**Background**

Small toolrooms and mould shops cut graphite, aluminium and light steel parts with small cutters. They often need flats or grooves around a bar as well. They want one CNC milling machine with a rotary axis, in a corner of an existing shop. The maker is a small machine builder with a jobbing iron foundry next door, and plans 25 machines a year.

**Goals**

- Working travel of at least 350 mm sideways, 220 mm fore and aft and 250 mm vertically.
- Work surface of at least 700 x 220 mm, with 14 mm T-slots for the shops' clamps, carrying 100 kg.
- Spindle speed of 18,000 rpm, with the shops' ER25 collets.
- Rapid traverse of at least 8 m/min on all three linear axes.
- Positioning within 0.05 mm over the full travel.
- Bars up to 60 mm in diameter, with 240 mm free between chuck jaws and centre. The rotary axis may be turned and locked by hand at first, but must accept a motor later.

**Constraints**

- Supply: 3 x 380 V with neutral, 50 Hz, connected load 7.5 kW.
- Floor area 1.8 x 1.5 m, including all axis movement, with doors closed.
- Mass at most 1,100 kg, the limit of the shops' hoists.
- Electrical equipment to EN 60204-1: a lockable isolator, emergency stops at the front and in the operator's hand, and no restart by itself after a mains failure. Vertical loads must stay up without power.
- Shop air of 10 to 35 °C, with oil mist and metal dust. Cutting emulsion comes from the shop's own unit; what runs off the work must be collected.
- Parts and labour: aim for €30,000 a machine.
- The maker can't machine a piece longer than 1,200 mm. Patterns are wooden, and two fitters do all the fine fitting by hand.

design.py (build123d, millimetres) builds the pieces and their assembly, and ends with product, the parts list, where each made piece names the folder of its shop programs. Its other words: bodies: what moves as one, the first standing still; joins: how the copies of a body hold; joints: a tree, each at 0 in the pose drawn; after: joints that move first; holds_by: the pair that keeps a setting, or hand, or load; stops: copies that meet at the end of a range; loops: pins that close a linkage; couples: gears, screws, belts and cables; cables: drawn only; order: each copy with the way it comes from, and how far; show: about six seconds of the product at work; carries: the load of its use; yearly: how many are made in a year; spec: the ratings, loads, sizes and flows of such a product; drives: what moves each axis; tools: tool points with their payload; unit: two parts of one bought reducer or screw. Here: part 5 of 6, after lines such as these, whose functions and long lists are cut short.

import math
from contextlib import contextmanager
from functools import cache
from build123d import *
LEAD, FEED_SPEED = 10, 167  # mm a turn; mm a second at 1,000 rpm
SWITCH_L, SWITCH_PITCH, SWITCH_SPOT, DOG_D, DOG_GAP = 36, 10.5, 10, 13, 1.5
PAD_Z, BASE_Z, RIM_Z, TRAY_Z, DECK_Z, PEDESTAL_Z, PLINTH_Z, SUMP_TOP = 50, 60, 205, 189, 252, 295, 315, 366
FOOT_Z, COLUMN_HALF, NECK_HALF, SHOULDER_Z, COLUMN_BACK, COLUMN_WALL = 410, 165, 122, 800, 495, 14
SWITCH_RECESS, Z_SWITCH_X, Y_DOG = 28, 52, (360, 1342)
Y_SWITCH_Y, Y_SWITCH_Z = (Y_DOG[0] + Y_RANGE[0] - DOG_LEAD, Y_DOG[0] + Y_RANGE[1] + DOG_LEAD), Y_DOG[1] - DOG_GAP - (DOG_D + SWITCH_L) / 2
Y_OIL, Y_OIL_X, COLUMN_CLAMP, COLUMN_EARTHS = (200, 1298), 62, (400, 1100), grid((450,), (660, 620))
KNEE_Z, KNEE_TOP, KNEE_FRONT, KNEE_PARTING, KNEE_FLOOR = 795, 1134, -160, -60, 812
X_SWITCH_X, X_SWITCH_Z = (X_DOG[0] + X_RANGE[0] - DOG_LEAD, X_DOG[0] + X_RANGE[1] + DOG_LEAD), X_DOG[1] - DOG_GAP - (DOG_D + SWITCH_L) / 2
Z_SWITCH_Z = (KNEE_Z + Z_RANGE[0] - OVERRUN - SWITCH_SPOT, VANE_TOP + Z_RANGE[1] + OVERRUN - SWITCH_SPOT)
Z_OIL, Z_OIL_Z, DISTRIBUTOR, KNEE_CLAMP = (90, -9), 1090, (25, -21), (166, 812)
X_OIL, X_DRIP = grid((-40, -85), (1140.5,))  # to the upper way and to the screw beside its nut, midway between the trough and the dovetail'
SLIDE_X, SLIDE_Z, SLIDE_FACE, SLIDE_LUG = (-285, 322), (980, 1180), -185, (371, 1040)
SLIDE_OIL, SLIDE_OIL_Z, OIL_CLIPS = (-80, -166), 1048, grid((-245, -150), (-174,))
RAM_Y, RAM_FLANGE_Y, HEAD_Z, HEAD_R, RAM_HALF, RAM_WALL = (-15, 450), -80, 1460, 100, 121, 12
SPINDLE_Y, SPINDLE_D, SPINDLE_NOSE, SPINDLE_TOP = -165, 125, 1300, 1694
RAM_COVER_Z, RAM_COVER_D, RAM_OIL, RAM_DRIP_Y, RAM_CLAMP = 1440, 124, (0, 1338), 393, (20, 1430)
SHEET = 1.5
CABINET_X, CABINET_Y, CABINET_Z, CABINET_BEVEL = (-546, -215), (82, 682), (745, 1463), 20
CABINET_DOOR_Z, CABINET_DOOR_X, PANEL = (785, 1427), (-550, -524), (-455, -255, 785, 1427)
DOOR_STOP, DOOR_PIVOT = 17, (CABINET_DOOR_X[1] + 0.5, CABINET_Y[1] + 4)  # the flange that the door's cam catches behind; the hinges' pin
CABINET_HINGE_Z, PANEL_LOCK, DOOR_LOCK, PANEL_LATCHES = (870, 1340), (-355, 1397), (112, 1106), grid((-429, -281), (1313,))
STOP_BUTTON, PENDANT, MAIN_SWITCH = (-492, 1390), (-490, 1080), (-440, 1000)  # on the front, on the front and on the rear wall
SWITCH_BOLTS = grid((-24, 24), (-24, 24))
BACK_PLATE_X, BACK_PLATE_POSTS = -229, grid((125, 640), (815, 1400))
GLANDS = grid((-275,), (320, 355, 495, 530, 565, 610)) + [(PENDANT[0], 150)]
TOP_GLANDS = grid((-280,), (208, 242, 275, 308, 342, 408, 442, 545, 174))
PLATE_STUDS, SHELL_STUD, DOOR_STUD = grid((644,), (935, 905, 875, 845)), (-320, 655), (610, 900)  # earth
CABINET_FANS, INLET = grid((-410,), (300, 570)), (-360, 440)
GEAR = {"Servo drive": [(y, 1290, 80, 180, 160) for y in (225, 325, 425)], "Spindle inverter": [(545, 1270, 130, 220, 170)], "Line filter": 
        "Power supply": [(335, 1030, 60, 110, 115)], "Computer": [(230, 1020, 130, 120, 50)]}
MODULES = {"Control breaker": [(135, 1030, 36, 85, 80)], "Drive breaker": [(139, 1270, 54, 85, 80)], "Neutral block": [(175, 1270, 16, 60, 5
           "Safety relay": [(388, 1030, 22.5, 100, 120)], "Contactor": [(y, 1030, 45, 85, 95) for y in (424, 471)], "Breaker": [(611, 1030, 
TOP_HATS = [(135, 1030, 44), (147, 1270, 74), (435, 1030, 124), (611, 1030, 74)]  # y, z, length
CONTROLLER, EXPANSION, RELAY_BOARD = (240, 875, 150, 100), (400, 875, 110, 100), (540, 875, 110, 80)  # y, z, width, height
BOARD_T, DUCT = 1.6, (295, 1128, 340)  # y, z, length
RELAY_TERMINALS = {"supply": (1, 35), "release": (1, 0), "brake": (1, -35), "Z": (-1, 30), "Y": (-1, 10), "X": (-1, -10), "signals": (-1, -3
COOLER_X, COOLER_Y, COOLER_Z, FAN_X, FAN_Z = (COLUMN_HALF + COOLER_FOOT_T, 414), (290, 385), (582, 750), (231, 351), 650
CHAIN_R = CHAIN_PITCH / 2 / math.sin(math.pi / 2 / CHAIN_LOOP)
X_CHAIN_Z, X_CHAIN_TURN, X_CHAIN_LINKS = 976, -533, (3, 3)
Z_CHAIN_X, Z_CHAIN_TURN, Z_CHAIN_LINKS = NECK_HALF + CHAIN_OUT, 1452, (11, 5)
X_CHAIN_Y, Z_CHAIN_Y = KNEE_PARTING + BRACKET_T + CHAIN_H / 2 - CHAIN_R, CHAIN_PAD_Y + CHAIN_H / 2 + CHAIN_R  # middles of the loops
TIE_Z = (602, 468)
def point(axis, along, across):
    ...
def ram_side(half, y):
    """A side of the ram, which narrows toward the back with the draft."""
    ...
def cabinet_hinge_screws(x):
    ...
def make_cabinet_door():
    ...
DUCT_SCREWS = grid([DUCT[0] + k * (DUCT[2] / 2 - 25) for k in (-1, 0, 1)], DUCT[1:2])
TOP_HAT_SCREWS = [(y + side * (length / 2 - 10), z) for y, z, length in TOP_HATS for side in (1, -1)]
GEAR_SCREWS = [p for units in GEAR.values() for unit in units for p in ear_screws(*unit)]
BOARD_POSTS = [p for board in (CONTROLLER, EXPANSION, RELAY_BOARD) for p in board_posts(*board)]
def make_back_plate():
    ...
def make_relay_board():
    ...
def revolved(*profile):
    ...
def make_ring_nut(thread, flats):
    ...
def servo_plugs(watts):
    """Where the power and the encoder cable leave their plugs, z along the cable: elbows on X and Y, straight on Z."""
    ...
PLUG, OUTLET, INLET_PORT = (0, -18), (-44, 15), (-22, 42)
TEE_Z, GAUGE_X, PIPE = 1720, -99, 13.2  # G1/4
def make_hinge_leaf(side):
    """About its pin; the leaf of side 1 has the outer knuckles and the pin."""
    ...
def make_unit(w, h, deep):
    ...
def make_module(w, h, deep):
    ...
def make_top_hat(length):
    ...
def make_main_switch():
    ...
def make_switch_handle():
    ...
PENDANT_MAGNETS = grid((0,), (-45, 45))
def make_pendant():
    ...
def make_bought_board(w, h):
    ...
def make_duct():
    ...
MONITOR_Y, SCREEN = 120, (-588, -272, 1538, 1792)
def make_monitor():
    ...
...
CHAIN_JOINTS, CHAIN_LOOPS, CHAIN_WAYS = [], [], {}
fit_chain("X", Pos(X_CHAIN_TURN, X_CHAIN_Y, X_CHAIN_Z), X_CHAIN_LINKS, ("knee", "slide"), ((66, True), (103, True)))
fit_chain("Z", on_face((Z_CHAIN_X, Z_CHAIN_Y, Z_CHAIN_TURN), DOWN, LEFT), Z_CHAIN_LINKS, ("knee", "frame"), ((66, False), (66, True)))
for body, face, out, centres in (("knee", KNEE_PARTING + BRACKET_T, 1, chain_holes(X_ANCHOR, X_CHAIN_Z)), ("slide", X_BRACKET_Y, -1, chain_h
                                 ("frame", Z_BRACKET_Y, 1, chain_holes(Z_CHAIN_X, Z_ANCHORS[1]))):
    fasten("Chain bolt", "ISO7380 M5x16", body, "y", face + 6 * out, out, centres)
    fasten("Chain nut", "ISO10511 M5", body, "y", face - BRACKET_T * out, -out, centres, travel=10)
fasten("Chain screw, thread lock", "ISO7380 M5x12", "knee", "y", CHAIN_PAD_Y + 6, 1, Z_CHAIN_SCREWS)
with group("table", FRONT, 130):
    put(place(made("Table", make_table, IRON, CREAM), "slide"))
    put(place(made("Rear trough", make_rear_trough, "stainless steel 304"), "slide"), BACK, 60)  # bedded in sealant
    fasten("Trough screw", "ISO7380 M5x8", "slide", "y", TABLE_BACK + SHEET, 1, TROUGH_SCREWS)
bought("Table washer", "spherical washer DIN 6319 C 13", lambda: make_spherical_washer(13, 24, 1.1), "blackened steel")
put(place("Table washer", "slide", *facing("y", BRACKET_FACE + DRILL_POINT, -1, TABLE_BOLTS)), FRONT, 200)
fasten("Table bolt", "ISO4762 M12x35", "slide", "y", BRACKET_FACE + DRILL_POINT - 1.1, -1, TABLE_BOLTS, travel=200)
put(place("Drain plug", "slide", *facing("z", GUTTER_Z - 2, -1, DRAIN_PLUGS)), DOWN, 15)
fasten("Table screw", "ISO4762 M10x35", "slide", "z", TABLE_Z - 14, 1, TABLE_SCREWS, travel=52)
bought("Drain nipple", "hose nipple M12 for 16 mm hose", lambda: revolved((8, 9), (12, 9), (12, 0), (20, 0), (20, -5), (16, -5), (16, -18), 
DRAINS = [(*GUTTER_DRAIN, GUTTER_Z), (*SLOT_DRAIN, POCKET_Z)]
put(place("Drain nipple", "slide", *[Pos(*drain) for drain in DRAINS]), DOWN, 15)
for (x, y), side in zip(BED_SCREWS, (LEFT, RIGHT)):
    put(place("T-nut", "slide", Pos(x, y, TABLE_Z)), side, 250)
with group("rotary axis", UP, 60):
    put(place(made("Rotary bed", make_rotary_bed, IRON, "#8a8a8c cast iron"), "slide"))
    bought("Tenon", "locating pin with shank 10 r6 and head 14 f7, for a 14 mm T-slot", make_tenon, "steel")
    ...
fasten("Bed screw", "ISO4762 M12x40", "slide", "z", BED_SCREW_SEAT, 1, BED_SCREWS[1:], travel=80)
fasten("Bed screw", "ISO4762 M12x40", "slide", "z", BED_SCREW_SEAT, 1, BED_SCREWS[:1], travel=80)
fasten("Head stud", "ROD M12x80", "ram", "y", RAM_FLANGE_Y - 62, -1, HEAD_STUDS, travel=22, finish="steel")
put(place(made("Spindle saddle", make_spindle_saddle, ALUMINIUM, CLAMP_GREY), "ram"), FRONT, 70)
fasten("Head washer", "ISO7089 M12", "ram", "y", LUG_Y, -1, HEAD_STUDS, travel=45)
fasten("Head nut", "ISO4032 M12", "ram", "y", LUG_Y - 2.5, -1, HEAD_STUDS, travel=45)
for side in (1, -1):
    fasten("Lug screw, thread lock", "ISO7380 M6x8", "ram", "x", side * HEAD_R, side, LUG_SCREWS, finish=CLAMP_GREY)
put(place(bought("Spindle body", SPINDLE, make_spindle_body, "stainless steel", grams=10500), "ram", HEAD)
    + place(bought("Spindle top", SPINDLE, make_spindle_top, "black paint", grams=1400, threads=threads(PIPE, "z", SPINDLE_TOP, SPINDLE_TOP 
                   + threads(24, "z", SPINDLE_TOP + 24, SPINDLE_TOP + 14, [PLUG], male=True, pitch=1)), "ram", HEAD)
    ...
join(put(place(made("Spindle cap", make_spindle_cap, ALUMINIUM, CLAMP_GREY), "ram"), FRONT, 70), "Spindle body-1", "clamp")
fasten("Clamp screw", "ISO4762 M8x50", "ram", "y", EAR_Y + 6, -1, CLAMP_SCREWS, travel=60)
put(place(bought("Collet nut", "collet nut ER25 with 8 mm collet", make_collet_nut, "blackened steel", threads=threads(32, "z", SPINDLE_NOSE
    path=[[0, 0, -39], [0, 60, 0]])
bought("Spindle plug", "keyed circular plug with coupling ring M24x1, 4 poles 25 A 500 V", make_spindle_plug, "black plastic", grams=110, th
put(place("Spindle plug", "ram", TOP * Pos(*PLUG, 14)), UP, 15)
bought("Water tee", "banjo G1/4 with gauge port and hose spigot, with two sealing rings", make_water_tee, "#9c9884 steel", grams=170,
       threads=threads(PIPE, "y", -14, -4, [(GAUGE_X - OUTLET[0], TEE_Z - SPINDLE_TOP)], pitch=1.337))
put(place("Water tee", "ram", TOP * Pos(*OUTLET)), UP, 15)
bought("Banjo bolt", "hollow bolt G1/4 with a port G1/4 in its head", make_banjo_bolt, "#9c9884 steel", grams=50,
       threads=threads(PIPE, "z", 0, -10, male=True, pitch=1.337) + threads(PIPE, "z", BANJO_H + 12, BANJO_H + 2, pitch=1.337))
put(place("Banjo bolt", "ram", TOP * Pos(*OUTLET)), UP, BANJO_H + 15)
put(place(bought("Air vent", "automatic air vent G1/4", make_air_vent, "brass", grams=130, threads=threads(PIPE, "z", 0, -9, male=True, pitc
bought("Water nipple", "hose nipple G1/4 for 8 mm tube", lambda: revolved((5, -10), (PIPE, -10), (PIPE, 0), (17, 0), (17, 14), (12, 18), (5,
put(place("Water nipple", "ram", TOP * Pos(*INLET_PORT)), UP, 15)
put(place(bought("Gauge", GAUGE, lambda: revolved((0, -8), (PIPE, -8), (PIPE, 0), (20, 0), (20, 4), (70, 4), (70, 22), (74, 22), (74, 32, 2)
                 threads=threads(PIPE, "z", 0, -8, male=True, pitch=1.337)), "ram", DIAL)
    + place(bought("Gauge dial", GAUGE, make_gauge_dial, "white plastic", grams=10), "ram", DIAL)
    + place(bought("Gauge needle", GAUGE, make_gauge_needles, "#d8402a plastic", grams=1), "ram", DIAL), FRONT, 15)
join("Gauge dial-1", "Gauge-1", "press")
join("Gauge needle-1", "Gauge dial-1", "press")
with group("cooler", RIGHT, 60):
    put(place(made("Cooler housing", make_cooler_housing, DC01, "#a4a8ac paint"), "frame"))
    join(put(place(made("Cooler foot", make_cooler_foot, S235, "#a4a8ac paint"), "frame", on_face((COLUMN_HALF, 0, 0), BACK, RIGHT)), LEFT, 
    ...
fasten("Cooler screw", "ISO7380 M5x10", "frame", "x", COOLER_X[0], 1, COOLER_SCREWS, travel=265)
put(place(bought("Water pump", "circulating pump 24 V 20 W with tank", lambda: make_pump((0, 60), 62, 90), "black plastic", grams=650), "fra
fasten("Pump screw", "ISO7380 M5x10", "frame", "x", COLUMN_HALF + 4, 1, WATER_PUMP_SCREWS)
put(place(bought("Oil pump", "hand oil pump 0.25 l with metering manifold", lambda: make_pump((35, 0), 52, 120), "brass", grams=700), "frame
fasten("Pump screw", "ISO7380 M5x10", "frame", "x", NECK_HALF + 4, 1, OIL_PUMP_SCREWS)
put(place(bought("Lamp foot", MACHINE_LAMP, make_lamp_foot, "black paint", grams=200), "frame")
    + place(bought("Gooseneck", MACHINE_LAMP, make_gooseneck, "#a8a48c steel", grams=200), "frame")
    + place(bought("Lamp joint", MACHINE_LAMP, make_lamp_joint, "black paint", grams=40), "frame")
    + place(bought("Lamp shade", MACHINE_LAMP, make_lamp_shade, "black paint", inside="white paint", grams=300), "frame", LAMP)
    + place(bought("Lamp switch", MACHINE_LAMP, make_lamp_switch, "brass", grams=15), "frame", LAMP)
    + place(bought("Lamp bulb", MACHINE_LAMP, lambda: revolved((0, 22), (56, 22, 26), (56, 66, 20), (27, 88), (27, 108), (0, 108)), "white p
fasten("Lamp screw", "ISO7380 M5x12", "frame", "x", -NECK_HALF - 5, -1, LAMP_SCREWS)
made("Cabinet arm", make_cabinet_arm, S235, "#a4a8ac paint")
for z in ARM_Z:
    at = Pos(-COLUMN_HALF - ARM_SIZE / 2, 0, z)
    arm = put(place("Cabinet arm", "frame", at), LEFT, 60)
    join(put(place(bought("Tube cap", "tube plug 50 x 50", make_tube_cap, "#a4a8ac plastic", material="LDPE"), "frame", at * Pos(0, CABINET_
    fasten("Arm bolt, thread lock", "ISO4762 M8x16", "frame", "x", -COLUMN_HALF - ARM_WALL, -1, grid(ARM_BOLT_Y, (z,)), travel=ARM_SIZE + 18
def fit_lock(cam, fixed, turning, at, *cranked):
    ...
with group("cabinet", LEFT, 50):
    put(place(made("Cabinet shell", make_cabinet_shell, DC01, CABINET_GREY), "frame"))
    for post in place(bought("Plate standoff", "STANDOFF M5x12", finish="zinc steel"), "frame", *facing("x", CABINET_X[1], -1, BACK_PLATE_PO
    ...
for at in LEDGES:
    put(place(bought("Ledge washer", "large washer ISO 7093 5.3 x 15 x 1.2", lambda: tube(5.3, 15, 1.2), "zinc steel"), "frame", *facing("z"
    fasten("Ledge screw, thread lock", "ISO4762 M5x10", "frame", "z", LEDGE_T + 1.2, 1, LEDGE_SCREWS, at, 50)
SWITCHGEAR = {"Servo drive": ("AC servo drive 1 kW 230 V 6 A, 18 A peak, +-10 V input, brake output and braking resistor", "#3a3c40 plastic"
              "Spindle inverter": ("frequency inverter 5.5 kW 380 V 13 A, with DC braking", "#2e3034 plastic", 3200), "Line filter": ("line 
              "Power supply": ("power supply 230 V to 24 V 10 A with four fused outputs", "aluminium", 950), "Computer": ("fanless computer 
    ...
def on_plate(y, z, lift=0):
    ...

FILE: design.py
with group("back plate", LEFT, 340):
    put(place(made("Back plate", make_back_plate, "galvanised steel DX51D", "zinc steel"), "frame", on_face((BACK_PLATE_X, 0, 0), BACK, RIGHT)))
    posts = place(bought("Board standoff", "STANDOFF M3x8", finish="zinc steel"), "frame", *facing("x", BACK_PLATE_X + 2, -1, BOARD_POSTS))
    put(posts, RIGHT, 12)
    for post in posts:
        join(post, "Back plate-1", "press")
    nuts = place(bought("Clinch nut", "CLINCH M4", finish="zinc steel"), "frame", *facing("x", BACK_PLATE_X + 2, 1, GEAR_SCREWS + DUCT_SCREWS + TOP_HAT_SCREWS))
    put(nuts, RIGHT, 6)
    for nut in nuts:
        join(nut, "Back plate-1", "press")
    for name, stud in zip(("to inlet", "to door", "to column", "to shell"), PLATE_STUDS):
        fit_earth(name, "frame", on_plate(*stud), "Back plate-1", 2)
    top_hats = [put(place(bought(f"Top-hat rail {length}", f"top-hat rail EN 60715 35 x 7.5 x {length}", lambda length=length: make_top_hat(length), "zinc steel"), "frame", on_plate(y, z)), LEFT, 10)
                for y, z, length in TOP_HATS]
    fasten("Gear screw, thread lock", "ISO7380 M4x8", "frame", "x", BACK_PLATE_X - 1, -1, TOP_HAT_SCREWS)
    for name, units in MODULES.items():
        what, finish, grams = SWITCHGEAR[name]
        bought(name, what, lambda size=units[0][2:]: make_module(*size), finish, grams=grams)
        for y, z, w, *_ in units:  # slid on from the rail's end
            rail, end = next((rail, middle + length / 2) for rail, (middle, level, length) in zip(top_hats, TOP_HATS) if level == z and abs(y - middle) < length / 2)
            join(put(place(name, "frame", on_plate(y, z)), path=[[0, end - y + w / 2 + 1, 0], [-20, 0, 0]]), rail, "clamp")
    for name, units in GEAR.items():
        what, finish, grams = SWITCHGEAR[name]
        bought(name, what, lambda size=units[0][2:]: make_unit(*size), finish, grams=grams)
        put(place(name, "frame", *[on_plate(y, z) for y, z, *_ in units]), LEFT, 20)
    put(place(bought("Wire duct", "slotted wire duct 30 x 40", make_duct, "#8d9094 plastic", material="PVC"), "frame", on_plate(*DUCT[:2])), LEFT, 20)
    fasten("Gear screw, thread lock", "ISO7380 M4x8", "frame", "x", BACK_PLATE_X - 3, -1, GEAR_SCREWS)
    fasten("Gear screw, thread lock", "ISO7380 M4x8", "frame", "x", BACK_PLATE_X - 2, -1, DUCT_SCREWS)
    for name, what, (y, z, w, h) in (("Motion controller", "motion controller board, 24 V", CONTROLLER), ("Analogue board", "analogue expansion board, +-10 V outputs and encoder inputs", EXPANSION)):
        put(place(bought(name, what, lambda w=w, h=h: make_bought_board(w, h), "#1f6b3a plastic", grams=120), "frame", on_plate(y, z, 6)), LEFT, 20)
    put(place(made("Relay board", make_relay_board, "FR4", "#1f6b3a plastic"), "frame", on_plate(*RELAY_BOARD[:2], 6)), LEFT, 20)
    fasten("Board screw", "ISO7380 M3x6", "frame", "x", BACK_PLATE_X - 7.6, -1, BOARD_POSTS)
fasten("Back plate screw", "ISO7380 M5x10", "frame", "x", BACK_PLATE_X, -1, BACK_PLATE_POSTS)
MUSHROOM = [(29, 6), (20, 6), (20, 12), (40, 12), (40, 22, 7), (0, 23)]
bought("Stop button", "emergency stop button 22 mm, latching, two NC contacts 24 V 2 A", lambda: revolved((0, -42), (20, -42), (20, -14), (22, -14), (22, 0), (29, 0), *MUSHROOM),
       "red plastic", grams=60, threads=threads(22, "z", 0, -14, male=True, pitch=1))
put(place("Stop button", "frame", *facing("y", CABINET_Y[0], -1, [STOP_BUTTON])), FRONT, 46)
put(place(bought("Button nut", "nut of the stop button M22x1", lambda: make_ring_nut(22, 27), "black plastic", threads=threads(22, "z", 0, 4, pitch=1)), "frame",
          *facing("y", CABINET_Y[0] + SHEET, 1, [STOP_BUTTON])), path=[[0, 70, 0], [-100, 0, 0]])
ISOLATOR = on_face(point("y", CABINET_Y[1], MAIN_SWITCH), LEFT, BACK)
bought("Main switch", "switch disconnector 3P+N 32 A 400 V for panel mounting, with terminal covers", make_main_switch, "#55585c plastic", grams=260, threads=threads(4, "z", -SHEET, -SHEET - 12, SWITCH_BOLTS))
put(place("Main switch", "frame", ISOLATOR), path=[[0, -30, 0], [-160, 0, 0]])
put(place(bought("Switch handle", "padlockable main switch handle 64 x 64", make_switch_handle, "red plastic", grams=60), "frame", ISOLATOR), BACK, 15)
fasten("Main switch screw", "ISO7380 M4x12", "frame", "z", 4, 1, SWITCH_BOLTS, ISOLATOR, 45)
HAND_UNIT = "hand pendant 24 V with seats for two magnets and 3 m coiled cable: emergency stop with two NC contacts, reset, start, hold, axis switch and handwheel"
PARKED = on_face(point("y", CABINET_Y[0], PENDANT), RIGHT, FRONT)  # the operator takes it to the table
with group("pendant", FRONT, 20):
    put(place(bought("Pendant", HAND_UNIT, make_pendant, "#3a3c40 plastic", grams=320, threads=threads(22, "y", 75, 55, [(0, 21)], pitch=1)), "frame", PARKED))
    bought("Pendant stop", HAND_UNIT, lambda: revolved((0, -18), (22, -18), (22, 0), (29, 0), *MUSHROOM), "red plastic", grams=30, threads=threads(22, "z", 0, -18, male=True, pitch=1))
    put(place("Pendant stop", "frame", *facing("y", 75, 1, [(0, 21)], PARKED)), UP, 25)
    for magnet in place(bought("Pendant magnet", "MAGNET 20x5", finish="nickel"), "frame", *facing("z", 0, 1, PENDANT_MAGNETS, PARKED)):
        join(put([magnet], BACK, 10), "Pendant-1", "glue")
        join(magnet, "Cabinet front-1", "magnet")
CABINET_HINGE = "butt hinge 50 x 37"
with group("cabinet door", BACK, 22, (-60, 0, 0)):
    put(place(made("Cabinet door", make_cabinet_door, DC01, CABINET_GREY), "door"))
    fit_earth("door", "door", on_face((CABINET_DOOR_X[0] + SHEET, *DOOR_STUD), UP, RIGHT), "Cabinet door-1")
    fit_lock("Door cam", "door", "door key", on_face((CABINET_DOOR_X[0], *DOOR_LOCK), FRONT, LEFT), 8.5, CABINET_DOOR_X[1] + 1 + SHEET - CABINET_DOOR_X[0], 24)
    for z in CABINET_HINGE_Z:
        put(place(bought("Cabinet hinge", CABINET_HINGE, lambda: make_hinge_leaf(1), "zinc steel"), "frame", Pos(*DOOR_PIVOT, z))
            + place(bought("Cabinet hinge leaf", CABINET_HINGE, lambda: make_hinge_leaf(-1), "zinc steel"), "door", Pos(*DOOR_PIVOT, z)), BACK, 10)
    fasten("Cabinet hinge screw", "ISO7380 M3x8", "door", "y", CABINET_Y[1] + 2, 1, cabinet_hinge_screws(CABINET_DOOR_X[1] - 11))
    fasten("Cabinet hinge nut", "ISO10511 M3", "door", "y", CABINET_Y[1] - SHEET, -1, cabinet_hinge_screws(CABINET_DOOR_X[1] - 11), travel=10)
fasten("Cabinet hinge screw", "ISO7380 M3x8", "frame", "y", CABINET_Y[1] + 2, 1, cabinet_hinge_screws(CABINET_DOOR_X[1] + 12))
fasten("Cabinet hinge nut", "ISO10511 M3", "frame", "y", CABINET_Y[1] - SHEET, -1, cabinet_hinge_screws(CABINET_DOOR_X[1] + 12), travel=10)
DISPLAY = "17 inch LCD monitor 230 V 35 W with stand"
join(put(place(bought("Monitor stand", DISPLAY, make_monitor_stand, "#26262a plastic", grams=1500), "frame")
         + place(bought("Monitor", DISPLAY, make_monitor, "#d2d6da plastic", grams=1200), "frame")
         + place(bought("Screen", DISPLAY, make_screen, "#101012 plastic", grams=1100), "frame"), UP, 30), "Cabinet shell-1", "rests")


# ================================================================ cables and hoses
CABLES = []


def cable(d, finish, *stations):
    """A station is (place, direction) on the frame, or (body, place, direction). Without a direction it follows its neighbours."""
    stations = [s if isinstance(s[0], str) else ("frame", *s) for s in stations]
    spots, through = [Vector(s[1]) for s in stations], []
    for k, (body, _, *given) in enumerate(stations):
        along = Vector(given[0]) if given else (spots[k + 1] - spots[k]).normalized() + (spots[k] - spots[k - 1]).normalized()
        through.append([body, [round(v, 1) for v in spots[k]], [round(v, 3) for v in along.normalized()]])
    CABLES.append({"d": d, "finish": finish, "through": through})


def via(*spots, on="frame"):
    return [(on, spot) for spot in spots]


def in_chain(axis, across, backward=False):
    links = [(body, at * Pos(0, 0, across)) for body, at in CHAIN_WAYS[axis]]
    stations = [(body, tuple(at.position), tuple((at * Pos(-1 if backward else 1, 0, 0)).position - at.position)) for body, at in links]
    return stations[::-1] if backward else stations


def tie(finish, a, b, r):
    """A level band round two upright cables, whose middles are a and b."""
    a, b = Vector(a), Vector(b)
    along = (b - a).normalized()
    across = along.cross(Vector(UP))
    loop = [(a + across * r, along), (b + across * r, along), (b + along * r, -across), (b - across * r, -along), (a - across * r, -along), (a - along * r, across)]
    cable(1.3, finish, *[(tuple(spot), tuple(heading)) for spot, heading in loop + loop[:1]])

def terminal(name, end, y=0, out=40, number=0, leaving=False):
    """On the top (end 1) or bottom (end -1) of a unit on the back plate."""
    middle, z, _, high, _ = (GEAR | MODULES)[name][number]
    return (BACK_PLATE_X - out, middle + y, z + end * high / 2), (0, 0, end if leaving else -end)


def board_terminal(board, end, y, leaving=False):
    middle, z, _, high = board
    return (BACK_PLATE_X - 13, middle + y, z + end * (high / 2 - 1)), (0, 0, end if leaving else -end)


def relay_terminal(name, leaving=False):
    edge, along = RELAY_TERMINALS[name]
    return board_terminal(RELAY_BOARD, edge, -along, leaving)


def over_top(k):
    """Out of the cabinet through a gland in its roof."""
    return [((*TOP_GLANDS[k], CABINET_Z[1] + dz), UP) for dz in (-12, 30)]


def from_below(k):
    return [((*GLANDS[k], CABINET_Z[0] + dz), UP) for dz in (-30, 12)]


def to_roof(k, name, number=0):
    return [terminal(name, 1, TOP_GLANDS[k][1] - GEAR[name][number][0], BACK_PLATE_X - TOP_GLANDS[k][0], number, True), *over_top(k)]


def into_plug(watts, number, body, k):
    at = PLACES[f"Servo {watts} W stator"][number] * servo_plugs(watts)[k]
    return body, tuple(at.position), out_of(at, -1)


def backward(*stations):
    return [(*s[:-1], tuple(-Vector(s[-1]))) for s in stations[::-1]]


BLACK, GREY, BLUE, HOSE, OIL, EARTH, NEUTRAL = "black rubber", "#5a5c60 rubber", "#1f6fd0 plastic", "#b9c2a8 plastic", "white plastic", "#9fb82a rubber", "#6aa6e0 rubber"

# Supply rails
#   380 V three-phase with neutral, 25 A: mains inlet - lockable main switch - breaker C25 - line filter, all 3P+N. The phases go on through two contactors in series
#     to the spindle inverter (13 A), and through the drive breaker C10, one phase each, to three servo drives (230 V, 6 A, 18 A peak).
#   Neutral: line filter - neutral block - a blue wire to each servo drive.
#   230 V, 2 A, ahead of the contactors: one phase and the neutral from the line filter - control breaker C6 - 24 V power supply and monitor.
#   24 V, 10 A, 6.3 A of it used, from the power supply's fused outputs: computer, motion controller with its analogue board and pendant, safety relay with the contactors' coils,
#     relay board with the Z brake (0.8 A), lamp, water pump and four fans.
#   Earth: inlet - back plate - shell, door and column - Z motor plate, one wire to a stud; each motor and the spindle by the fourth core of its cable.
# Loads and inputs
#   Z, X and Y servos: each has its drive, a power cable 4 x 1.5 and an encoder cable; the drive takes +-10 V and its enable from the analogue board and gives the encoder back.
#   Z brake: two more cores in the Z power cable. It is released by the relay of the relay board, which the Z drive switches on only while it holds the knee,
#     in series with an instant contact of the safety relay.
#   Spindle: inverter, screened cable 4 x 2.5. The rotary axis has no motor.
#   Limit switches: two in series for each axis, to an optocoupler of the relay board and on to the motion controller.
#   Stop: the buttons on the cabinet's front and on the pendant lie in series in both channels of the safety relay, and so does the controller's ready contact, which opens at a
#     limit switch or a following error. The instant contacts close the Z brake and take the enables away, so that drives and spindle brake; 4 s later the delayed contacts drop
#     both contactors. Only the pendant's reset button, in series with both contactors' mirror contacts, brings the power back, after a mains failure too.
Z_BUNDLE = [(-143, -130), (31, -20)]  # x of its two cables, y at its two ties
for k, d in enumerate((10, 8)):  # Z servo
    x = Z_BUNDLE[0][k]
    cable(d, BLACK, *to_roof(k, "Servo drive"), ((-240, 195 + 25 * k, 1535 + 16 * k), (1, -0.5, 0)), *via((-200 + 13 * k, 165, 1480), (-198 + 13 * k, 45, 1270)), ((x - 4, 31, 1050), DOWN),
          *[((x, y, z), DOWN) for y, z in zip(Z_BUNDLE[1], TIE_Z)], *via((x - 2, -66, 390 - 12 * k), (x - 12, -150, 356 - 24 * k)), ((-176 + 14 * k, -232, 368 - 78 * k), FRONT), into_plug(1000, 0, "frame", k))
for y, z in zip(Z_BUNDLE[1], TIE_Z):
    tie("white plastic", *[(x, y, z) for x in Z_BUNDLE[0]], 6)  # cable ties are drawn as cords


def to_z_chain(k):
    """Round the back of the column and through its clamp into the standing chain; k counts the cables that lie side by side."""
    x, z = Z_CHAIN_X + 14 * (k - 1), COLUMN_CLAMP[1] + (11.2, 20.6, 27)[k]
    return [((-205, 500 + 22 * k, 1400), (0.1, 0.5, -1)), ((-70, 545, z + 25 + 4 * k), (1, 0, -0.3)), ((68, 545, z), RIGHT), *[((NECK_HALF + 6, y, z), FRONT) for y in (COLUMN_BACK - 8, 290)],
            ((x, 185, z - 4 + 3 * k), FRONT), *in_chain("Z", -14 * (k - 1), True)]


for k, d in enumerate((10, 8)):  # X servo: the standing chain, the knee's clamp, and a free loop that lets the slide travel
    x = KNEE_CLAMP[0] + (11.2, 20.6)[k]
    cable(d, BLACK, *to_roof(3 + k, "Servo drive", 1), ((-235, 345 + 30 * k, 1540), (1, 0.8, 0)), *to_z_chain(k), *[("knee", (x, KNEE_PARTING + 6, KNEE_CLAMP[1] + dz), DOWN) for dz in (4, -6)],
          ("knee", (x + 14 + 3 * k, -6, 758), (0.3, 1, 0)), ("knee", (225 + 14 * k, 85, 805), (0.4, 1, 0.9)), ("knee", (380 + 10 * k, 250, 975 + 20 * k), (1, 0.3, 0.4)),
          ("slide", (505 + 30 * k, 130, 1000 + 24 * k), (0.1, -1, 0)), ("slide", (515 + 45 * k, 10, 1010 + 14 * k), (0.1, -1, 0)), into_plug(750, 0, "slide", k))
for k, d in enumerate((10, 8)):  # Y servo
    cable(d, BLACK, *to_roof(5 + k, "Servo drive", 2), ((-240 - 8 * k, 470 + 30 * k, 1565 + 14 * k), (0.6, 1, 0)), *via((-120 - 14 * k, 630 + 20 * k, 1480 + 10 * k)), into_plug(750, 1, "frame", k))


def along_ram(k, y):
    """In the ram's clamp and behind it; k counts the two water tubes and the spindle cable from below."""
    return "ram", (-ram_side(HEAD_R + 2, y) - 7, y, RAM_CLAMP[1] + (10.4, 18.7, 29)[k]), BACK


cable(12, BLACK, ("ram", (PLUG[0], SPINDLE_Y + PLUG[1], SPINDLE_TOP + 100), UP), ("ram", (-54, -160, 1848), (-1, 0.45, 0)), ("ram", (-114, -128, 1772), (0.1, 0.2, -1)),
      *via((-76, -112, 1663), (-76, -104, 1580), on="ram"), ("ram", (-104, -56, 1496), (-0.25, 1, -1)), along_ram(2, RAM_CLAMP[0]), along_ram(2, 265),
      ("ram", (-158, 330, 1405), (-0.3, 0.2, -1)), ((-172, 400, 1270), BACK), ((-178, 462, 1400), UP), ((-228, 520, 1545), (-1, 0.5, 0)), *backward(*to_roof(7, "Spindle inverter")))
cable(7, BLACK, terminal("Computer", 1, 45, 30, leaving=True), ((-280, 275, 1125), UP), *over_top(2), ((-320, 250, 1545), (-1, -0.6, 0.3)), ((-360, MONITOR_Y + 55, 1585), FRONT))
cable(7, BLACK, terminal("Control breaker", -1, -8, 55, leaving=True), ((-318, 125, 950), LEFT), ((-352, 125, 1000), UP), ((-345, 105, 1300), UP), ((-285, 125, 1400), (0.4, 0.5, 1)), *over_top(8), ((-300, 215, 1590), (-0.6, 0.3, 1)),
      ((-345, MONITOR_Y + 55, 1630), FRONT))

# limit switches
LEAD_Y, LEAD_X = SWITCH_RECESS - 8, NECK_HALF + 8
cable(4, GREY, ((Z_SWITCH_X, LEAD_Y, Z_SWITCH_Z[1] - SWITCH_L / 2), DOWN), ((Z_SWITCH_X - 20, LEAD_Y + 4, Z_SWITCH_Z[1] - 80), DOWN), ((Z_SWITCH_X - 42, LEAD_Y + 4, Z_SWITCH_Z[0] - 18), DOWN),
      ((Z_SWITCH_X - 23, LEAD_Y + 4, Z_SWITCH_Z[0] - 37), RIGHT),      ((Z_SWITCH_X - 4, LEAD_Y + 4, Z_SWITCH_Z[0] - SWITCH_L / 2), UP))
cable(4, GREY, ((Z_SWITCH_X + 4, LEAD_Y, Z_SWITCH_Z[0] - SWITCH_L / 2), DOWN), ((45, -8, 505), DOWN), ((0, 0, 450), LEFT), ((-150, 22, 425), LEFT), *via((-215, 110, 470), (-260, 400, 610)), *from_below(2),
      relay_terminal("Z"))
cable(4, GREY, ((LEAD_X, Y_SWITCH_Y[0], Y_SWITCH_Z - SWITCH_L / 2), DOWN), *[((NECK_HALF + 3, y, 1262), BACK) for y in (Y_SWITCH_Y[0] + 36, Y_SWITCH_Y[1] - 40)], ((LEAD_X, Y_SWITCH_Y[1] - 4, Y_SWITCH_Z - SWITCH_L / 2), UP))
cable(4, GREY, ((LEAD_X, Y_SWITCH_Y[1] + 4, Y_SWITCH_Z - SWITCH_L / 2), DOWN), ((NECK_HALF + 4, 494, 1195), (-0.6, 0.7, -1)), ((90, 499, 1150), (-0.6, 0, -1)), ((40, 499, 940), (-0.5, 0, -1)), ((-170, 520, 690), LEFT),
      ((-245, 528, 680), LEFT), *from_below(3), relay_terminal("Y"))
X_LEAD_Z = X_SWITCH_Z - SWITCH_L / 2
cable(4, GREY, ("knee", (X_SWITCH_X[0], -52, X_LEAD_Z), DOWN), ("knee", (X_SWITCH_X[0] + 30, -52, 1105), RIGHT), ("knee", (-165, -55, 1135), (0.6, 0, 1)), ("knee", (-120, -57, 1156), RIGHT),
      ("knee", (90, -57, 1156), RIGHT), ("knee", (138, -32, 1152), (1, 0.3, 0)), ("knee", (155, -18, 1130), DOWN), ("knee", (155, -18, 1110), DOWN), ("knee", (155, -35, 1093), FRONT),
      ("knee", (X_SWITCH_X[1] - 4, -52, X_LEAD_Z), UP))
cable(4, GREY, relay_terminal("X", True), *backward(*from_below(4)), ((-235, 565, 670), RIGHT), ((-80, 570, 930), (0.3, 0, 1)), ((-10, 562, 1120), (1, -0.2, 0.5)), *to_z_chain(2)[2:],
      ("knee", (208, -37, 874), FRONT), ("knee", (208, -54, 891), UP), ("knee", (195, -48, 1010), (-0.2, 0, 1)), ("knee", (X_SWITCH_X[1] + 4, -52, X_LEAD_Z), UP))

# lamp, fans, water pump
cable(6, BLACK, ((-145, 60, 1218), DOWN), ((-140, 58, 1100), DOWN), ((-160, 56, 860), (-0.2, 0, -1)), ((-200, 62, 725), (-0.4, 0.4, -1)), ((-240, 200, 660), (-0.2, 1, 0)), ((-272, 285, 672), BACK), *from_below(0),
      terminal("Power supply", -1, -15, 46))
cable(5, BLACK, ((FAN_X[0] - 25, COOLER_Y[0] - 8, FAN_Z - 60), DOWN), ((196, 325, 548), BACK), ((186, 475, 552), BACK), ((130, 512, 565), LEFT), ((-130, 512, 580), LEFT), ((-265, 410, 650), (-0.3, -1, 0.3)),
      *from_below(1), terminal("Power supply", -1, 20, 46))
for k, x in enumerate(FAN_X):
    cable(3, BLACK, ((x, COOLER_Y[0] - 8, FAN_Z - 60), DOWN), ((x - 6, 315, 565 - 6 * k), BACK), ((COLUMN_HALF + 48 + 6 * k, 395, 572 - 6 * k), BACK), ((COLUMN_HALF + 45 + 6 * k, 428, 620), UP))
for (x, y), side in zip(CABINET_FANS, (1, -1)):
    cable(3, BLACK, ((x, y + 60 * side, 762), (0, side, 0)), ((x + 10, y + 95 * side, 830), (0.3, -0.4, 1)), terminal("Power supply", -1, 5 - 10 * side, 95))

# in the cabinet
SWITCH_Y = CABINET_Y[1] - 40
cable(12, GREY, ((*INLET, CABINET_Z[0] + 18), UP), ((-395, 520, 862), (-0.4, 1, 0.3)), ((MAIN_SWITCH[0], SWITCH_Y, MAIN_SWITCH[1] - 31), UP))
cable(12, GREY, ((MAIN_SWITCH[0], SWITCH_Y, MAIN_SWITCH[1] + 31), UP), ((-355, 628, 1135), (1, -0.2, 0)), terminal("Breaker", 1, 0, 52))
cable(10, GREY, terminal("Breaker", -1, -2, 58, leaving=True), ((-283, 570, 940), FRONT), terminal("Line filter", -1, -4, 44))
cable(8, GREY, terminal("Line filter", 1, 4, 42, leaving=True), ((-277, 508, 1114), FRONT), terminal("Contactor", 1, 0, 52, 1))
cable(8, GREY, terminal("Contactor", -1, 12, 58, 1, leaving=True), ((-287, 448, 953), FRONT), terminal("Contactor", -1, -11, 58))
cable(6, GREY, terminal("Line filter", 1, -24, 44, leaving=True), ((-308, 495, 1120), (-1, -0.5, 0)), ((-345, 380, 1122), FRONT), ((-335, 190, 1122), FRONT), terminal("Control breaker", 1, 5, 55))
cable(4, NEUTRAL, terminal("Line filter", 1, -14, 22, leaving=True), ((-251, 490, 1128), FRONT), ((-251, 195, 1128), FRONT), ((-252, 175, 1148), UP), terminal("Neutral block", -1, 0, 34))
for k in range(3):
    cable(3, NEUTRAL, terminal("Neutral block", 1, 0, 12 + 6 * k, leaving=True), ((-241 - 6 * k, 175, 1372), UP), ((-241 - 6 * k, 200, 1398 + 4 * k), BACK),
          *[((-241 - 6 * k, 200 + 100 * k, 1398 + 4 * k), BACK)] * (k > 0), terminal("Servo drive", 1, 0, 12 + 6 * k, k))
cable(6, GREY, terminal("Control breaker", -1, 8, 55, leaving=True), ((-300, 185, 940), BACK), ((-325, 270, 930), BACK), terminal("Power supply", -1, -18, 95))
cable(10, GREY, terminal("Contactor", 1, 18, 62, leaving=True), terminal("Spindle inverter", -1, -45, 62))
cable(8, GREY, terminal("Contactor", 1, -12, 62, leaving=True), ((-300, 370, 1150), FRONT), ((-296, 200, 1158), FRONT), terminal("Drive breaker", -1, 0, 55))
for k in range(3):
    cable(6, GREY, terminal("Drive breaker", 1, 16 - 16 * k, 55, leaving=True), ((-312 - 9 * k, 176 - 10 * k, 1398 + 11 * k), (-0.7, 0.5, 1)), ((-349 - 9 * k, 210 + 100 * k, 1420 + 10 * k), BACK),
          terminal("Servo drive", 1, 12, 120 + 9 * k, k))
for k, (name, number) in enumerate((("Servo drive", 0), ("Servo drive", 1), ("Servo drive", 2), ("Spindle inverter", 0))):
    cable(6, "#8d9094 rubber", board_terminal(EXPANSION, 1, 8 * k - 28, True), ((-290, 372 + 8 * k, 944), LEFT), ((-376, 372 + 8 * k, 1020), UP), terminal(name, -1, -20, 135, number))
cable(4, "red rubber", terminal("Power supply", 1, -15, 40, leaving=True), ((-258, 290, 1106), FRONT), terminal("Computer", 1, 25, 24))
cable(4, "red rubber", terminal("Power supply", -1, -20, 22, leaving=True), board_terminal(CONTROLLER, 1, 55))
cable(4, "red rubber", terminal("Power supply", -1, 10, 70, leaving=True), ((-296, 400, 915), BACK), ((-262, 480, 938), BACK), relay_terminal("supply"))
cable(4, BLACK, terminal("Computer", -1, -30, 20, leaving=True), board_terminal(CONTROLLER, 1, -40))
cable(3, "#8d9094 rubber", board_terminal(CONTROLLER, -1, 50, True), ((-242, 330, 805), BACK), board_terminal(EXPANSION, -1, -30))
cable(4, "#8d9094 rubber", relay_terminal("signals", True), ((-252, 545, 790), FRONT), ((-252, 290, 790), FRONT), board_terminal(CONTROLLER, -1, 10))

# stop circuit and Z brake
cable(3, "red rubber", terminal("Power supply", 1, 20, 60, leaving=True), ((-289, 370, 1103), BACK), terminal("Safety relay", 1, -4, 60))
cable(4, "red rubber", ((STOP_BUTTON[0], CABINET_Y[0] + 42, STOP_BUTTON[1]), BACK), ((-470, 200, 1330), (0.2, 0.6, -1)), ((-410, 335, 1150), (1, 0.6, -0.5)), terminal("Safety relay", 1, -5, 102))
PENDANT_LEAD = (PENDANT[0], CABINET_Y[0] - 18, PENDANT[1] - 95)  # its coils aren't drawn
cable(6, BLACK, (PENDANT_LEAD, DOWN), ((*PENDANT_LEAD[:2], 720), DOWN), ((PENDANT[0], 107, 672), BACK), *from_below(6), ((-420, 250, 880), (1, 1, 0.3)), ((-350, 355, 925), (0.6, 0.8, 0.4)), terminal("Safety relay", -1, -7, 104))
cable(4, "#8d9094 rubber", terminal("Safety relay", -1, -6, 22, leaving=True), ((-247, 345, 950), FRONT), board_terminal(CONTROLLER, 1, 62))  # ready contact, enables and the pendant's signals
for k in range(2):  # coil and mirror contact
    cable(3, "red rubber", terminal("Safety relay", 1, 5, 30 - 10 * k, leaving=True), ((-259 + 10 * k, 406 + 26 * k, 1096 + 8 * k), BACK), terminal("Contactor", 1, -4, 30 - 10 * k, k))
cable(3, "red rubber", relay_terminal("release", True), ((-270, 525, 940), (-1, -0.4, 0)), ((-345, 500, 1000), UP), ((-384, 420, 1140), (0, -1, 0.2)), ((-380, 270, 1160), FRONT), terminal("Servo drive", -1, 15, 142))
cable(3, "red rubber", relay_terminal("brake", True), ((-250, 545, 955), FRONT), ((-249, 425, 958), FRONT), terminal("Safety relay", -1, 6, 20))
cable(3, "red rubber", terminal("Safety relay", 1, 0, 82, leaving=True), ((-318, 360, 1140), (0, -1, 0.4)), ((-320, 285, 1178), (0, -0.6, 1)), ((-316, 275, 1220), UP), ((-312, 275, 1370), UP),
      ((-300, 245, 1404), (0.4, -1, 0)), terminal("Servo drive", 1, -8, 62))

# earth
cable(4, EARTH, ((INLET[0] + 16, INLET[1], CABINET_Z[0] + 18), UP), ((-325, 545, 845), (0.3, 1, 0.8)), ((-298, 592, 915), (0.6, 0.2, 1)), ((-262, 603, PLATE_STUDS[0][1]), RIGHT), MOUTHS["to inlet"])
cable(4, EARTH, *backward(MOUTHS["door"]), ("door", (-530, 628, 960), (1, 0.5, 0)), ((-470, 635, 860), (1, 0, -0.3)), ((-262, 603, PLATE_STUDS[1][1]), RIGHT), MOUTHS["to door"])
cable(4, EARTH, *backward(MOUTHS["to column"]), ((-262, 603, PLATE_STUDS[2][1] - 4), (-1, 0, -0.4)), ((-290, 606, 830), DOWN), *backward(*from_below(5)), ((-235, 560, 655), (0.6, -1, 0)), MOUTHS["column in"])
cable(4, EARTH, *backward(MOUTHS["to shell"]), ((-252, 606, PLATE_STUDS[3][1] - 6), (-1, 0, -0.6)), ((-268, 632, 790), (0, 0.6, -1)), ((-275, 655, 754), (-1, 0.2, -0.5)), MOUTHS["shell"])
cable(4, EARTH, *backward(MOUTHS["column out"]), ((-172, 330, 560), (0, -0.5, -1)), ((-196, 240, 424), FRONT), ((-190, 20, 424), FRONT), ((-150, -120, 440), (0.3, -1, 0.3)), ((-110, -178, 480), (1, -0.3, 0.2)),
      MOUTHS["motor plate"])

# cooling water: pump - spindle - radiator - pump; its way inside these bought units isn't drawn
def to_cooler(k):
    return [("ram", (-112 - 2 * k, -45, 1455 + 13 * k), (0, 1, -0.7)), along_ram(k, RAM_CLAMP[0]), along_ram(k, 330 + 12 * k), ("ram", (-140, 415 + 12 * k, 1375), (-0.2, 0.3, -1)),
            ((-140, 482 + 14 * k, 1190), (0, 0.3, -1)), ((-90, 512 + 6 * k, 1030 + 14 * k), (1, 0, -0.6)), ((90, 512, 990 + 12 * k), (1, 0, -0.3)), ((195 + 12 * k, 470, 880), (0.3, -0.3, -1))]


cable(8, BLUE, ("ram", (INLET_PORT[0], SPINDLE_Y + INLET_PORT[1], SPINDLE_TOP + 18), UP), ("ram", (-60, -102, 1772), (-1, 0.5, 0)), ("ram", (-92, -84, 1715), DOWN), ("ram", (-70, -86, 1625), DOWN),
      ("ram", (-108, -92, 1530), (-0.4, 0.1, -1)), *to_cooler(0), ((COLUMN_HALF + 37, 440, 734), DOWN))
cable(8, BLUE, ("ram", (GAUGE_X - 40, SPINDLE_Y + OUTLET[1], TEE_Z), LEFT), ("ram", (-185, -150, 1724), LEFT), ("ram", (-222, -113, 1720), BACK), ("ram", (-185, -72, 1712), RIGHT),
      ("ram", (-76, -72, 1630), (0.1, 0, -1)), ("ram", (-112, -76, 1535), (-0.4, 0.1, -1)), *to_cooler(1), ((440, 400, 765), (0.6, -0.4, -0.6)), ((FAN_X[1] + 76, COOLER_Y[0] + SHEET + 22, FAN_Z + 30), LEFT))
cable(8, BLUE, ((FAN_X[1] + 76, COOLER_Y[0] + SHEET + 22, FAN_Z - 30), RIGHT), ((462, 355, 625), BACK), ((400, 430, 640), LEFT), ((COLUMN_HALF + 68, 440, 645), LEFT))

# the drain hoses of the gutter and of the front T-slot run together down to the base's tray, and lie along it
HOSE_TIES = [(-398, -350, 935), (-474, -350, 633)]
for k, (x, y, z) in enumerate(DRAINS):
    cable(18, HOSE, ("slide", (x, y, z - 22), DOWN), *[("slide", (-345, -300, 1050), (-0.45, -0.2, -1))] * k, ("slide", (HOSE_TIES[0][0], -350 + 19 * k, HOSE_TIES[0][2]), (-0.2, 0, -1)),
          ((HOSE_TIES[1][0], -350 + 19 * k, HOSE_TIES[1][2]), DOWN), ((-369, -345 + 19 * k, 434), (1, 0, -0.9)), ((-225, -338 + 19 * k, 290), (1, 0, -1)), ((-90, -345 + 19 * k, TRAY_Z + 11), RIGHT),
          ((40, -345 + 19 * k, TRAY_Z + 10), RIGHT))
tie("black plastic", HOSE_TIES[1], Vector(HOSE_TIES[1]) + (0, 19, 0), 10)

# oil lines: from the hand pump to both Y ways, to the ram and, through the standing chain, to the knee's distributor
PUMP_X, PUMP_Z = NECK_HALF + 32, 940
cable(4, OIL, ((PUMP_X - 10, 290, PUMP_Z), DOWN), ((135, 262, 912), FRONT), ((126, 232, 945), UP), ((126, 225, 1060), UP), ((133, 200, 1250), UP), MOUTHS["Y right"])
for k, end in enumerate(([((-126, 250, 1205), FRONT), MOUTHS["Y left"]], [((-138, 330, 1245), (0, -0.3, 1)), ("ram", (-129, 385, 1320), (0, 1, 0.5)), ("ram", (-129, 440, RAM_OIL[1]), BACK), ("ram", (-110, 456, RAM_OIL[1]), RIGHT), MOUTHS["Y screw"]])):
    cable(4, OIL, ((PUMP_X - 10 + 14 * k, 310, PUMP_Z), DOWN), ((140 + 6 * k, 345, 910 - 6 * k), BACK), ((128 + 6 * k, 484, 915 - 6 * k), BACK), ((102, 505, 920 - 6 * k), LEFT), ((-110, 505, 940 - 6 * k), LEFT), ((-127 - 5 * k, 490, 955), (0, -1, 0.9)),
          *[((-126 - 5 * k, 474, z), UP) for z in (985, 1165)], ((-126 - 5 * k, 435, 1200 + 5 * k), FRONT), *end)
MIDDLE_Z = KNEE_TOP + 6
cable(4, OIL, ((PUMP_X + 4, 290, PUMP_Z), DOWN), ((168, 250, 905), FRONT), ((171, 200, 980), (0, -0.4, 1)), ((171, 130, 1090), (0, -0.2, 1)), *in_chain("Z", 23, True), ("knee", (170, -4, 870), BACK),
      ("knee", (166, 12, 895), UP), ("knee", (156, 9, 1000), UP), ("knee", (156, 9, KNEE_TOP - 6), UP), ("knee", (138, 2, MIDDLE_Z + 6), (-1, -0.5, 0)), ("knee", (90, -24, MIDDLE_Z), LEFT),
      ("knee", (DISTRIBUTOR[0] + 22, -24, MIDDLE_Z), LEFT))
for name, side in (("Z right", 1), ("Z left", -1)):
    cable(4, OIL, ("knee", (DISTRIBUTOR[0] + 22 * side, Z_OIL[1], MIDDLE_Z), (side, 0, 0)), MOUTHS[name])
for name, (x, _), y in (("X upper", X_OIL, -33), ("X screw", X_DRIP, -27)):
    cable(4, OIL, ("knee", (DISTRIBUTOR[0] - 22, y, MIDDLE_Z), LEFT), ("knee", (x + y - MOUTHS[name][1][1], y, MIDDLE_Z), LEFT), MOUTHS[name])
cable(4, OIL, ("knee", (DISTRIBUTOR[0] - 22, -21, MIDDLE_Z), LEFT), ("knee", (-135, -24, MIDDLE_Z), LEFT), ("knee", (-154, -30, KNEE_TOP - 20), DOWN), ("knee", (-190, X_CHAIN_Y + CHAIN_R, X_CHAIN_Z + 14), (-1, 0, -0.5)),
      *in_chain("X", 0), *[("slide", (x - 6, y + 8, SLIDE_Z[0] - 3), RIGHT) for x, y in OIL_CLIPS], MOUTHS["X lower"])
cable(4, OIL, ("knee", (DISTRIBUTOR[0] - 22, -15, MIDDLE_Z), LEFT), ("knee", (-70, -17, MIDDLE_Z), LEFT), ("knee", (-134, -18, MIDDLE_Z), LEFT), ("knee", (-150, -18, KNEE_TOP - 10), DOWN), ("knee", (-148, -40, 806), DOWN),
      ("knee", (-128, -48, KNEE_Z - 9), (1, -0.3, 0)), MOUTHS["Z screw"])


def copies(name):
    piece = SHAPES[name]()
    return [at * piece for at in PLACES[name]]


if __name__ == "__main__":
    assembly = Compound(children=[
        *copies("Front foot"),  # Front foot
        *copies("Rear foot"),  # Rear foot
        *copies("Foot pad"),  # Foot pad
        *copies("Foot nut"),  # Foot nut
        *copies("Foot washer"),  # Foot washer
        *copies("Base"),  # Base
        *copies("Sump lid"),  # Sump lid
        *copies("Lid screw"),  # Lid screw
        *copies("Drain plug"),  # Drain plug
        *copies("Rail sheath"),  # Rail sheath
        *copies("Sheath screw, thread lock"),  # Sheath screw, thread lock
        *copies("Strainer"),  # Strainer
        *copies("Column dowel"),  # Column dowel
        *copies("Diamond pin"),  # Diamond pin
        *copies("Column"),  # Column
        *copies("Column washer"),  # Column washer
        *copies("Column bolt"),  # Column bolt
        *copies("Limit switch, face"),  # Limit switch, face
        *copies("Switch screw"),  # Switch screw
        *copies("Limit switch, end"),  # Limit switch, end
        *copies("Oil elbow"),  # Oil elbow
        *copies("Earth washer"),  # Earth washer
        *copies("Earth lug"),  # Earth lug
        *copies("Earth screw"),  # Earth screw
        *copies("Cable clamp 24"),  # Cable clamp 24
        *copies("Clamp fixing screw, thread lock"),  # Clamp fixing screw, thread lock
        *copies("Right door"),  # Right door
        *copies("Door hinge"),  # Door hinge
        *copies("Hinge screw"),  # Hinge screw
        *copies("Door screw"),  # Door screw
        *copies("Left door"),  # Left door
        *copies("Screw well"),  # Screw well
        *copies("Z buffer"),  # Z buffer
        *copies("Nut housing"),  # Nut housing
        *copies("Housing bolt, thread lock"),  # Housing bolt, thread lock
        *copies("Motor plate"),  # Motor plate
        *copies("Servo 1000 W stator"),  # Servo 1000 W stator
        *copies("Servo 1000 W rotor"),  # Servo 1000 W rotor
        *copies("Plate bolt"),  # Plate bolt
        *copies("Plate washer"),  # Plate washer
        *copies("Plate nut"),  # Plate nut
        *copies("Motor pulley"),  # Motor pulley
        *copies("Shaft washer"),  # Shaft washer
        *copies("Shaft screw, thread lock"),  # Shaft screw, thread lock
        *copies("Nut sleeve"),  # Nut sleeve
        *copies("Sleeve key"),  # Sleeve key
        *copies("Nut pulley"),  # Nut pulley
        *copies("Bearing cap"),  # Bearing cap
        *copies("Cap shim"),  # Cap shim
        *copies("Nut bearing inner"),  # Nut bearing inner
        *copies("Nut bearing outer"),  # Nut bearing outer
        *copies("Sleeve locknut"),  # Sleeve locknut
        *copies("Z ball screw"),  # Z ball screw
        *copies("Z ball nut"),  # Z ball nut
        *copies("Z nut screw"),  # Z nut screw
        *copies("Stop ring"),  # Stop ring
        *copies("Stop washer"),  # Stop washer
        *copies("Stop screw, thread lock"),  # Stop screw, thread lock
        *copies("Cap screw"),  # Cap screw
        *copies("Belt"),  # Belt
        *copies("Belt cover"),  # Belt cover
        *copies("Cover screw, thread lock"),  # Cover screw, thread lock
        *copies("Cover plug"),  # Cover plug
        *copies("Screw key"),  # Screw key
        *copies("Knee"),  # Knee
        *copies("Screw flange"),  # Screw flange
        *copies("Screw flange screw"),  # Screw flange screw
        *copies("Oil nipple"),  # Oil nipple
        *copies("Oil distributor"),  # Oil distributor
        *copies("Distributor screw"),  # Distributor screw
        *copies("Cable clamp 19"),  # Cable clamp 19
        *copies("Chain hanger"),  # Chain hanger
        *copies("Bracket screw, thread lock"),  # Bracket screw, thread lock
        *copies("Right rail"),  # Right rail
        *copies("Rail foot"),  # Rail foot
        *copies("Rail screw"),  # Rail screw
        *copies("Rail strip"),  # Rail strip
        *copies("Strip screw, thread lock"),  # Strip screw, thread lock
        *copies("Left rail"),  # Left rail
        *copies("Knee gib"),  # Knee gib
        *copies("Gib screw"),  # Gib screw
        *copies("Switch vane"),  # Switch vane
        *copies("Top washer"),  # Top washer
        *copies("Top nut"),  # Top nut
        *copies("Knee cover"),  # Knee cover
        *copies("Knee cover screw"),  # Knee cover screw
        *copies("Nut dowel"),  # Nut dowel
        *copies("X ball screw"),  # X ball screw
        *copies("Ball nut"),  # Ball nut
        *copies("Nut bracket"),  # Nut bracket
        *copies("Ball nut screw"),  # Ball nut screw
        *copies("X buffer"),  # X buffer
        *copies("Nut bracket screw"),  # Nut bracket screw
        *copies("Slide"),  # Slide
        *copies("Slide gib"),  # Slide gib
        *copies("T-nut"),  # T-nut
        *copies("X dog, thread lock"),  # X dog, thread lock
        *copies("Cable clamp 4"),  # Cable clamp 4
        *copies("End bearing inner"),  # End bearing inner
        *copies("End bearing outer"),  # End bearing outer
        *copies("Circlip"),  # Circlip
        *copies("End plate"),  # End plate
        *copies("End plate screw"),  # End plate screw
        *copies("Block dowel"),  # Block dowel
        *copies("Block diamond pin"),  # Block diamond pin
        *copies("Bearing block"),  # Bearing block
        *copies("Block screw"),  # Block screw
        *copies("Thrust bearing inner"),  # Thrust bearing inner
        *copies("Thrust bearing outer"),  # Thrust bearing outer
        *copies("Screw locknut"),  # Screw locknut
        *copies("Bearing shim"),  # Bearing shim
        *copies("Coupling key"),  # Coupling key
        *copies("Coupling housing"),  # Coupling housing
        *copies("Housing screw"),  # Housing screw
        *copies("Coupling"),  # Coupling
        *copies("Motor flange"),  # Motor flange
        *copies("Flange screw, thread lock"),  # Flange screw, thread lock
        *copies("Servo 750 W stator"),  # Servo 750 W stator
        *copies("Servo 750 W rotor"),  # Servo 750 W rotor
        *copies("Motor bolt"),  # Motor bolt
        *copies("Ram"),  # Ram
        *copies("Y ball screw"),  # Y ball screw
        *copies("Y buffer"),  # Y buffer
        *copies("Ram cover"),  # Ram cover
        *copies("Ram gib"),  # Ram gib
        *copies("Y dog, thread lock"),  # Y dog, thread lock
        *copies("Cable clamp 29"),  # Cable clamp 29
        *copies("Ram lock"),  # Ram lock
        *copies("Lock nut M6"),  # Lock nut M6
        *copies("Wiper"),  # Wiper
        *copies("Wiper screw, thread lock"),  # Wiper screw, thread lock
        *copies("End bush"),  # End bush
        *copies("Bush screw"),  # Bush screw
        *copies("Chain bracket"),  # Chain bracket
        *copies("X chain start"),  # X chain start
        *copies("X chain end"),  # X chain end
        *copies("X chain link"),  # X chain link
        *copies("Z chain start"),  # Z chain start
        *copies("Z chain end"),  # Z chain end
        *copies("Z chain link"),  # Z chain link
        *copies("Chain bolt"),  # Chain bolt
        *copies("Chain nut"),  # Chain nut
        *copies("Chain screw, thread lock"),  # Chain screw, thread lock
        *copies("Table"),  # Table
        *copies("Rear trough"),  # Rear trough
        *copies("Trough screw"),  # Trough screw
        *copies("Table washer"),  # Table washer
        *copies("Table bolt"),  # Table bolt
        *copies("Table screw"),  # Table screw
        *copies("Drain nipple"),  # Drain nipple
        *copies("Rotary bed"),  # Rotary bed
        *copies("Tenon"),  # Tenon
        *copies("Headstock riser"),  # Headstock riser
        *copies("Headstock barrel"),  # Headstock barrel
        *copies("Rotary bearing inner"),  # Rotary bearing inner
        *copies("Rotary bearing outer"),  # Rotary bearing outer
        *copies("Headstock cap"),  # Headstock cap
        *copies("Shaft seal"),  # Shaft seal
        *copies("Headstock screw, thread lock"),  # Headstock screw, thread lock
        *copies("Rotary shaft"),  # Rotary shaft
        *copies("Seal sleeve"),  # Seal sleeve
        *copies("Rotary locknut, thread lock"),  # Rotary locknut, thread lock
        *copies("Brake disc"),  # Brake disc
        *copies("Disc screw"),  # Disc screw
        *copies("Chuck"),  # Chuck
        *copies("Chuck screw"),  # Chuck screw
        *copies("Shaft lock screw"),  # Shaft lock screw
        *copies("Riser screw"),  # Riser screw
        *copies("Tailstock saddle"),  # Tailstock saddle
        *copies("Tailstock riser"),  # Tailstock riser
        *copies("Tailstock barrel"),  # Tailstock barrel
        *copies("Tailstock nut"),  # Tailstock nut
        *copies("Tailstock stud"),  # Tailstock stud
        *copies("Quill"),  # Quill
        *copies("Guide screw, thread lock"),  # Guide screw, thread lock
        *copies("Quill screw"),  # Quill screw
        *copies("Tailstock cap"),  # Tailstock cap
        *copies("Tailstock screw"),  # Tailstock screw
        *copies("Handwheel"),  # Handwheel
        *copies("Handwheel screw"),  # Handwheel screw
        *copies("Crank pin"),  # Crank pin
        *copies("Clamp lever"),  # Clamp lever
        *copies("Live centre"),  # Live centre
        *copies("Saddle screw"),  # Saddle screw
        *copies("Bed screw"),  # Bed screw
        *copies("Head stud"),  # Head stud
        *copies("Spindle saddle"),  # Spindle saddle
        *copies("Head washer"),  # Head washer
        *copies("Head nut"),  # Head nut
        *copies("Lug screw, thread lock"),  # Lug screw, thread lock
        *copies("Spindle body"),  # Spindle body
        *copies("Spindle top"),  # Spindle top
        *copies("Spindle nose"),  # Spindle nose
        *copies("Spindle stator"),  # Spindle stator
        *copies("Spindle nose bearing"),  # Spindle nose bearing
        *copies("Spindle tail bearing"),  # Spindle tail bearing
        *copies("Spindle rotor"),  # Spindle rotor
        *copies("Spindle cap"),  # Spindle cap
        *copies("Clamp screw"),  # Clamp screw
        *copies("Collet nut"),  # Collet nut
        *copies("Spindle plug"),  # Spindle plug
        *copies("Water tee"),  # Water tee
        *copies("Banjo bolt"),  # Banjo bolt
        *copies("Air vent"),  # Air vent
        *copies("Water nipple"),  # Water nipple
        *copies("Gauge"),  # Gauge
        *copies("Gauge dial"),  # Gauge dial
        *copies("Gauge needle"),  # Gauge needle
        *copies("Cooler housing"),  # Cooler housing
        *copies("Cooler foot"),  # Cooler foot
        *copies("Radiator"),  # Radiator
        *copies("Fan frame"),  # Fan frame
        *copies("Fan wheel"),  # Fan wheel
        *copies("Fan screw"),  # Fan screw
        *copies("Cooler screw"),  # Cooler screw
        *copies("Water pump"),  # Water pump
        *copies("Pump screw"),  # Pump screw
        *copies("Oil pump"),  # Oil pump
        *copies("Lamp foot"),  # Lamp foot
        *copies("Gooseneck"),  # Gooseneck
        *copies("Lamp joint"),  # Lamp joint
        *copies("Lamp shade"),  # Lamp shade
        *copies("Lamp switch"),  # Lamp switch
        *copies("Lamp bulb"),  # Lamp bulb
        *copies("Lamp screw"),  # Lamp screw
        *copies("Cabinet arm"),  # Cabinet arm
        *copies("Tube cap"),  # Tube cap
        *copies("Arm bolt, thread lock"),  # Arm bolt, thread lock
        *copies("Cabinet shell"),  # Cabinet shell
        *copies("Plate standoff"),  # Plate standoff
        *copies("Cabinet front"),  # Cabinet front
        *copies("Hatch frame"),  # Hatch frame
        *copies("Cabinet rear"),  # Cabinet rear
        *copies("Cabinet ledge"),  # Cabinet ledge
        *copies("Earth stud"),  # Earth stud
        *copies("Earth nut"),  # Earth nut
        *copies("Cabinet panel"),  # Cabinet panel
        *copies("Lock"),  # Lock
        *copies("Lock barrel"),  # Lock barrel
        *copies("Lock nut"),  # Lock nut
        *copies("Hatch cam"),  # Hatch cam
        *copies("Cam screw, thread lock"),  # Cam screw, thread lock
        *copies("Hatch latch"),  # Hatch latch
        *copies("Latch screw"),  # Latch screw
        *copies("Gland M12"),  # Gland M12
        *copies("Gland nut M12"),  # Gland nut M12
        *copies("Gland M20"),  # Gland M20
        *copies("Gland nut M20"),  # Gland nut M20
        *copies("Mains inlet"),  # Mains inlet
        *copies("Inlet screw"),  # Inlet screw
        *copies("Inlet nut"),  # Inlet nut
        *copies("Fan filter"),  # Fan filter
        *copies("Filter screw"),  # Filter screw
        *copies("Fan nut"),  # Fan nut
        *copies("Ledge washer"),  # Ledge washer
        *copies("Ledge screw, thread lock"),  # Ledge screw, thread lock
        *copies("Back plate"),  # Back plate
        *copies("Board standoff"),  # Board standoff
        *copies("Clinch nut"),  # Clinch nut
        *copies("Top-hat rail 44"),  # Top-hat rail 44
        *copies("Top-hat rail 74"),  # Top-hat rail 74
        *copies("Top-hat rail 124"),  # Top-hat rail 124
        *copies("Gear screw, thread lock"),  # Gear screw, thread lock
        *copies("Control breaker"),  # Control breaker
        *copies("Drive breaker"),  # Drive breaker
        *copies("Neutral block"),  # Neutral block
        *copies("Safety relay"),  # Safety relay
        *copies("Contactor"),  # Contactor
        *copies("Breaker"),  # Breaker
        *copies("Servo drive"),  # Servo drive
        *copies("Spindle inverter"),  # Spindle inverter
        *copies("Line filter"),  # Line filter
        *copies("Power supply"),  # Power supply
        *copies("Computer"),  # Computer
        *copies("Wire duct"),  # Wire duct
        *copies("Motion controller"),  # Motion controller
        *copies("Analogue board"),  # Analogue board
        *copies("Relay board"),  # Relay board
        *copies("Board screw"),  # Board screw
        *copies("Back plate screw"),  # Back plate screw
        *copies("Stop button"),  # Stop button
        *copies("Button nut"),  # Button nut
        *copies("Main switch"),  # Main switch
        *copies("Switch handle"),  # Switch handle
        *copies("Main switch screw"),  # Main switch screw
        *copies("Pendant"),  # Pendant
        *copies("Pendant stop"),  # Pendant stop
        *copies("Pendant magnet"),  # Pendant magnet
        *copies("Cabinet door"),  # Cabinet door
        *copies("Door cam"),  # Door cam
        *copies("Cabinet hinge"),  # Cabinet hinge
        *copies("Cabinet hinge leaf"),  # Cabinet hinge leaf
        *copies("Cabinet hinge screw"),  # Cabinet hinge screw
        *copies("Cabinet hinge nut"),  # Cabinet hinge nut
        *copies("Monitor stand"),  # Monitor stand
        *copies("Monitor"),  # Monitor
        *copies("Screen"),  # Screen
    ])

THRUST, BELT_SHARE = 2 * math.pi * 0.9 * 1000 / LEAD, 0.97  # N for each N m at the screw; what the belt passes on
product = {
    "name": "CNC toolroom milling machine with rotary axis",
    "yearly": 25,
    "pieces": PIECES,
    "bodies": BODIES,
    "joins": JOINS,
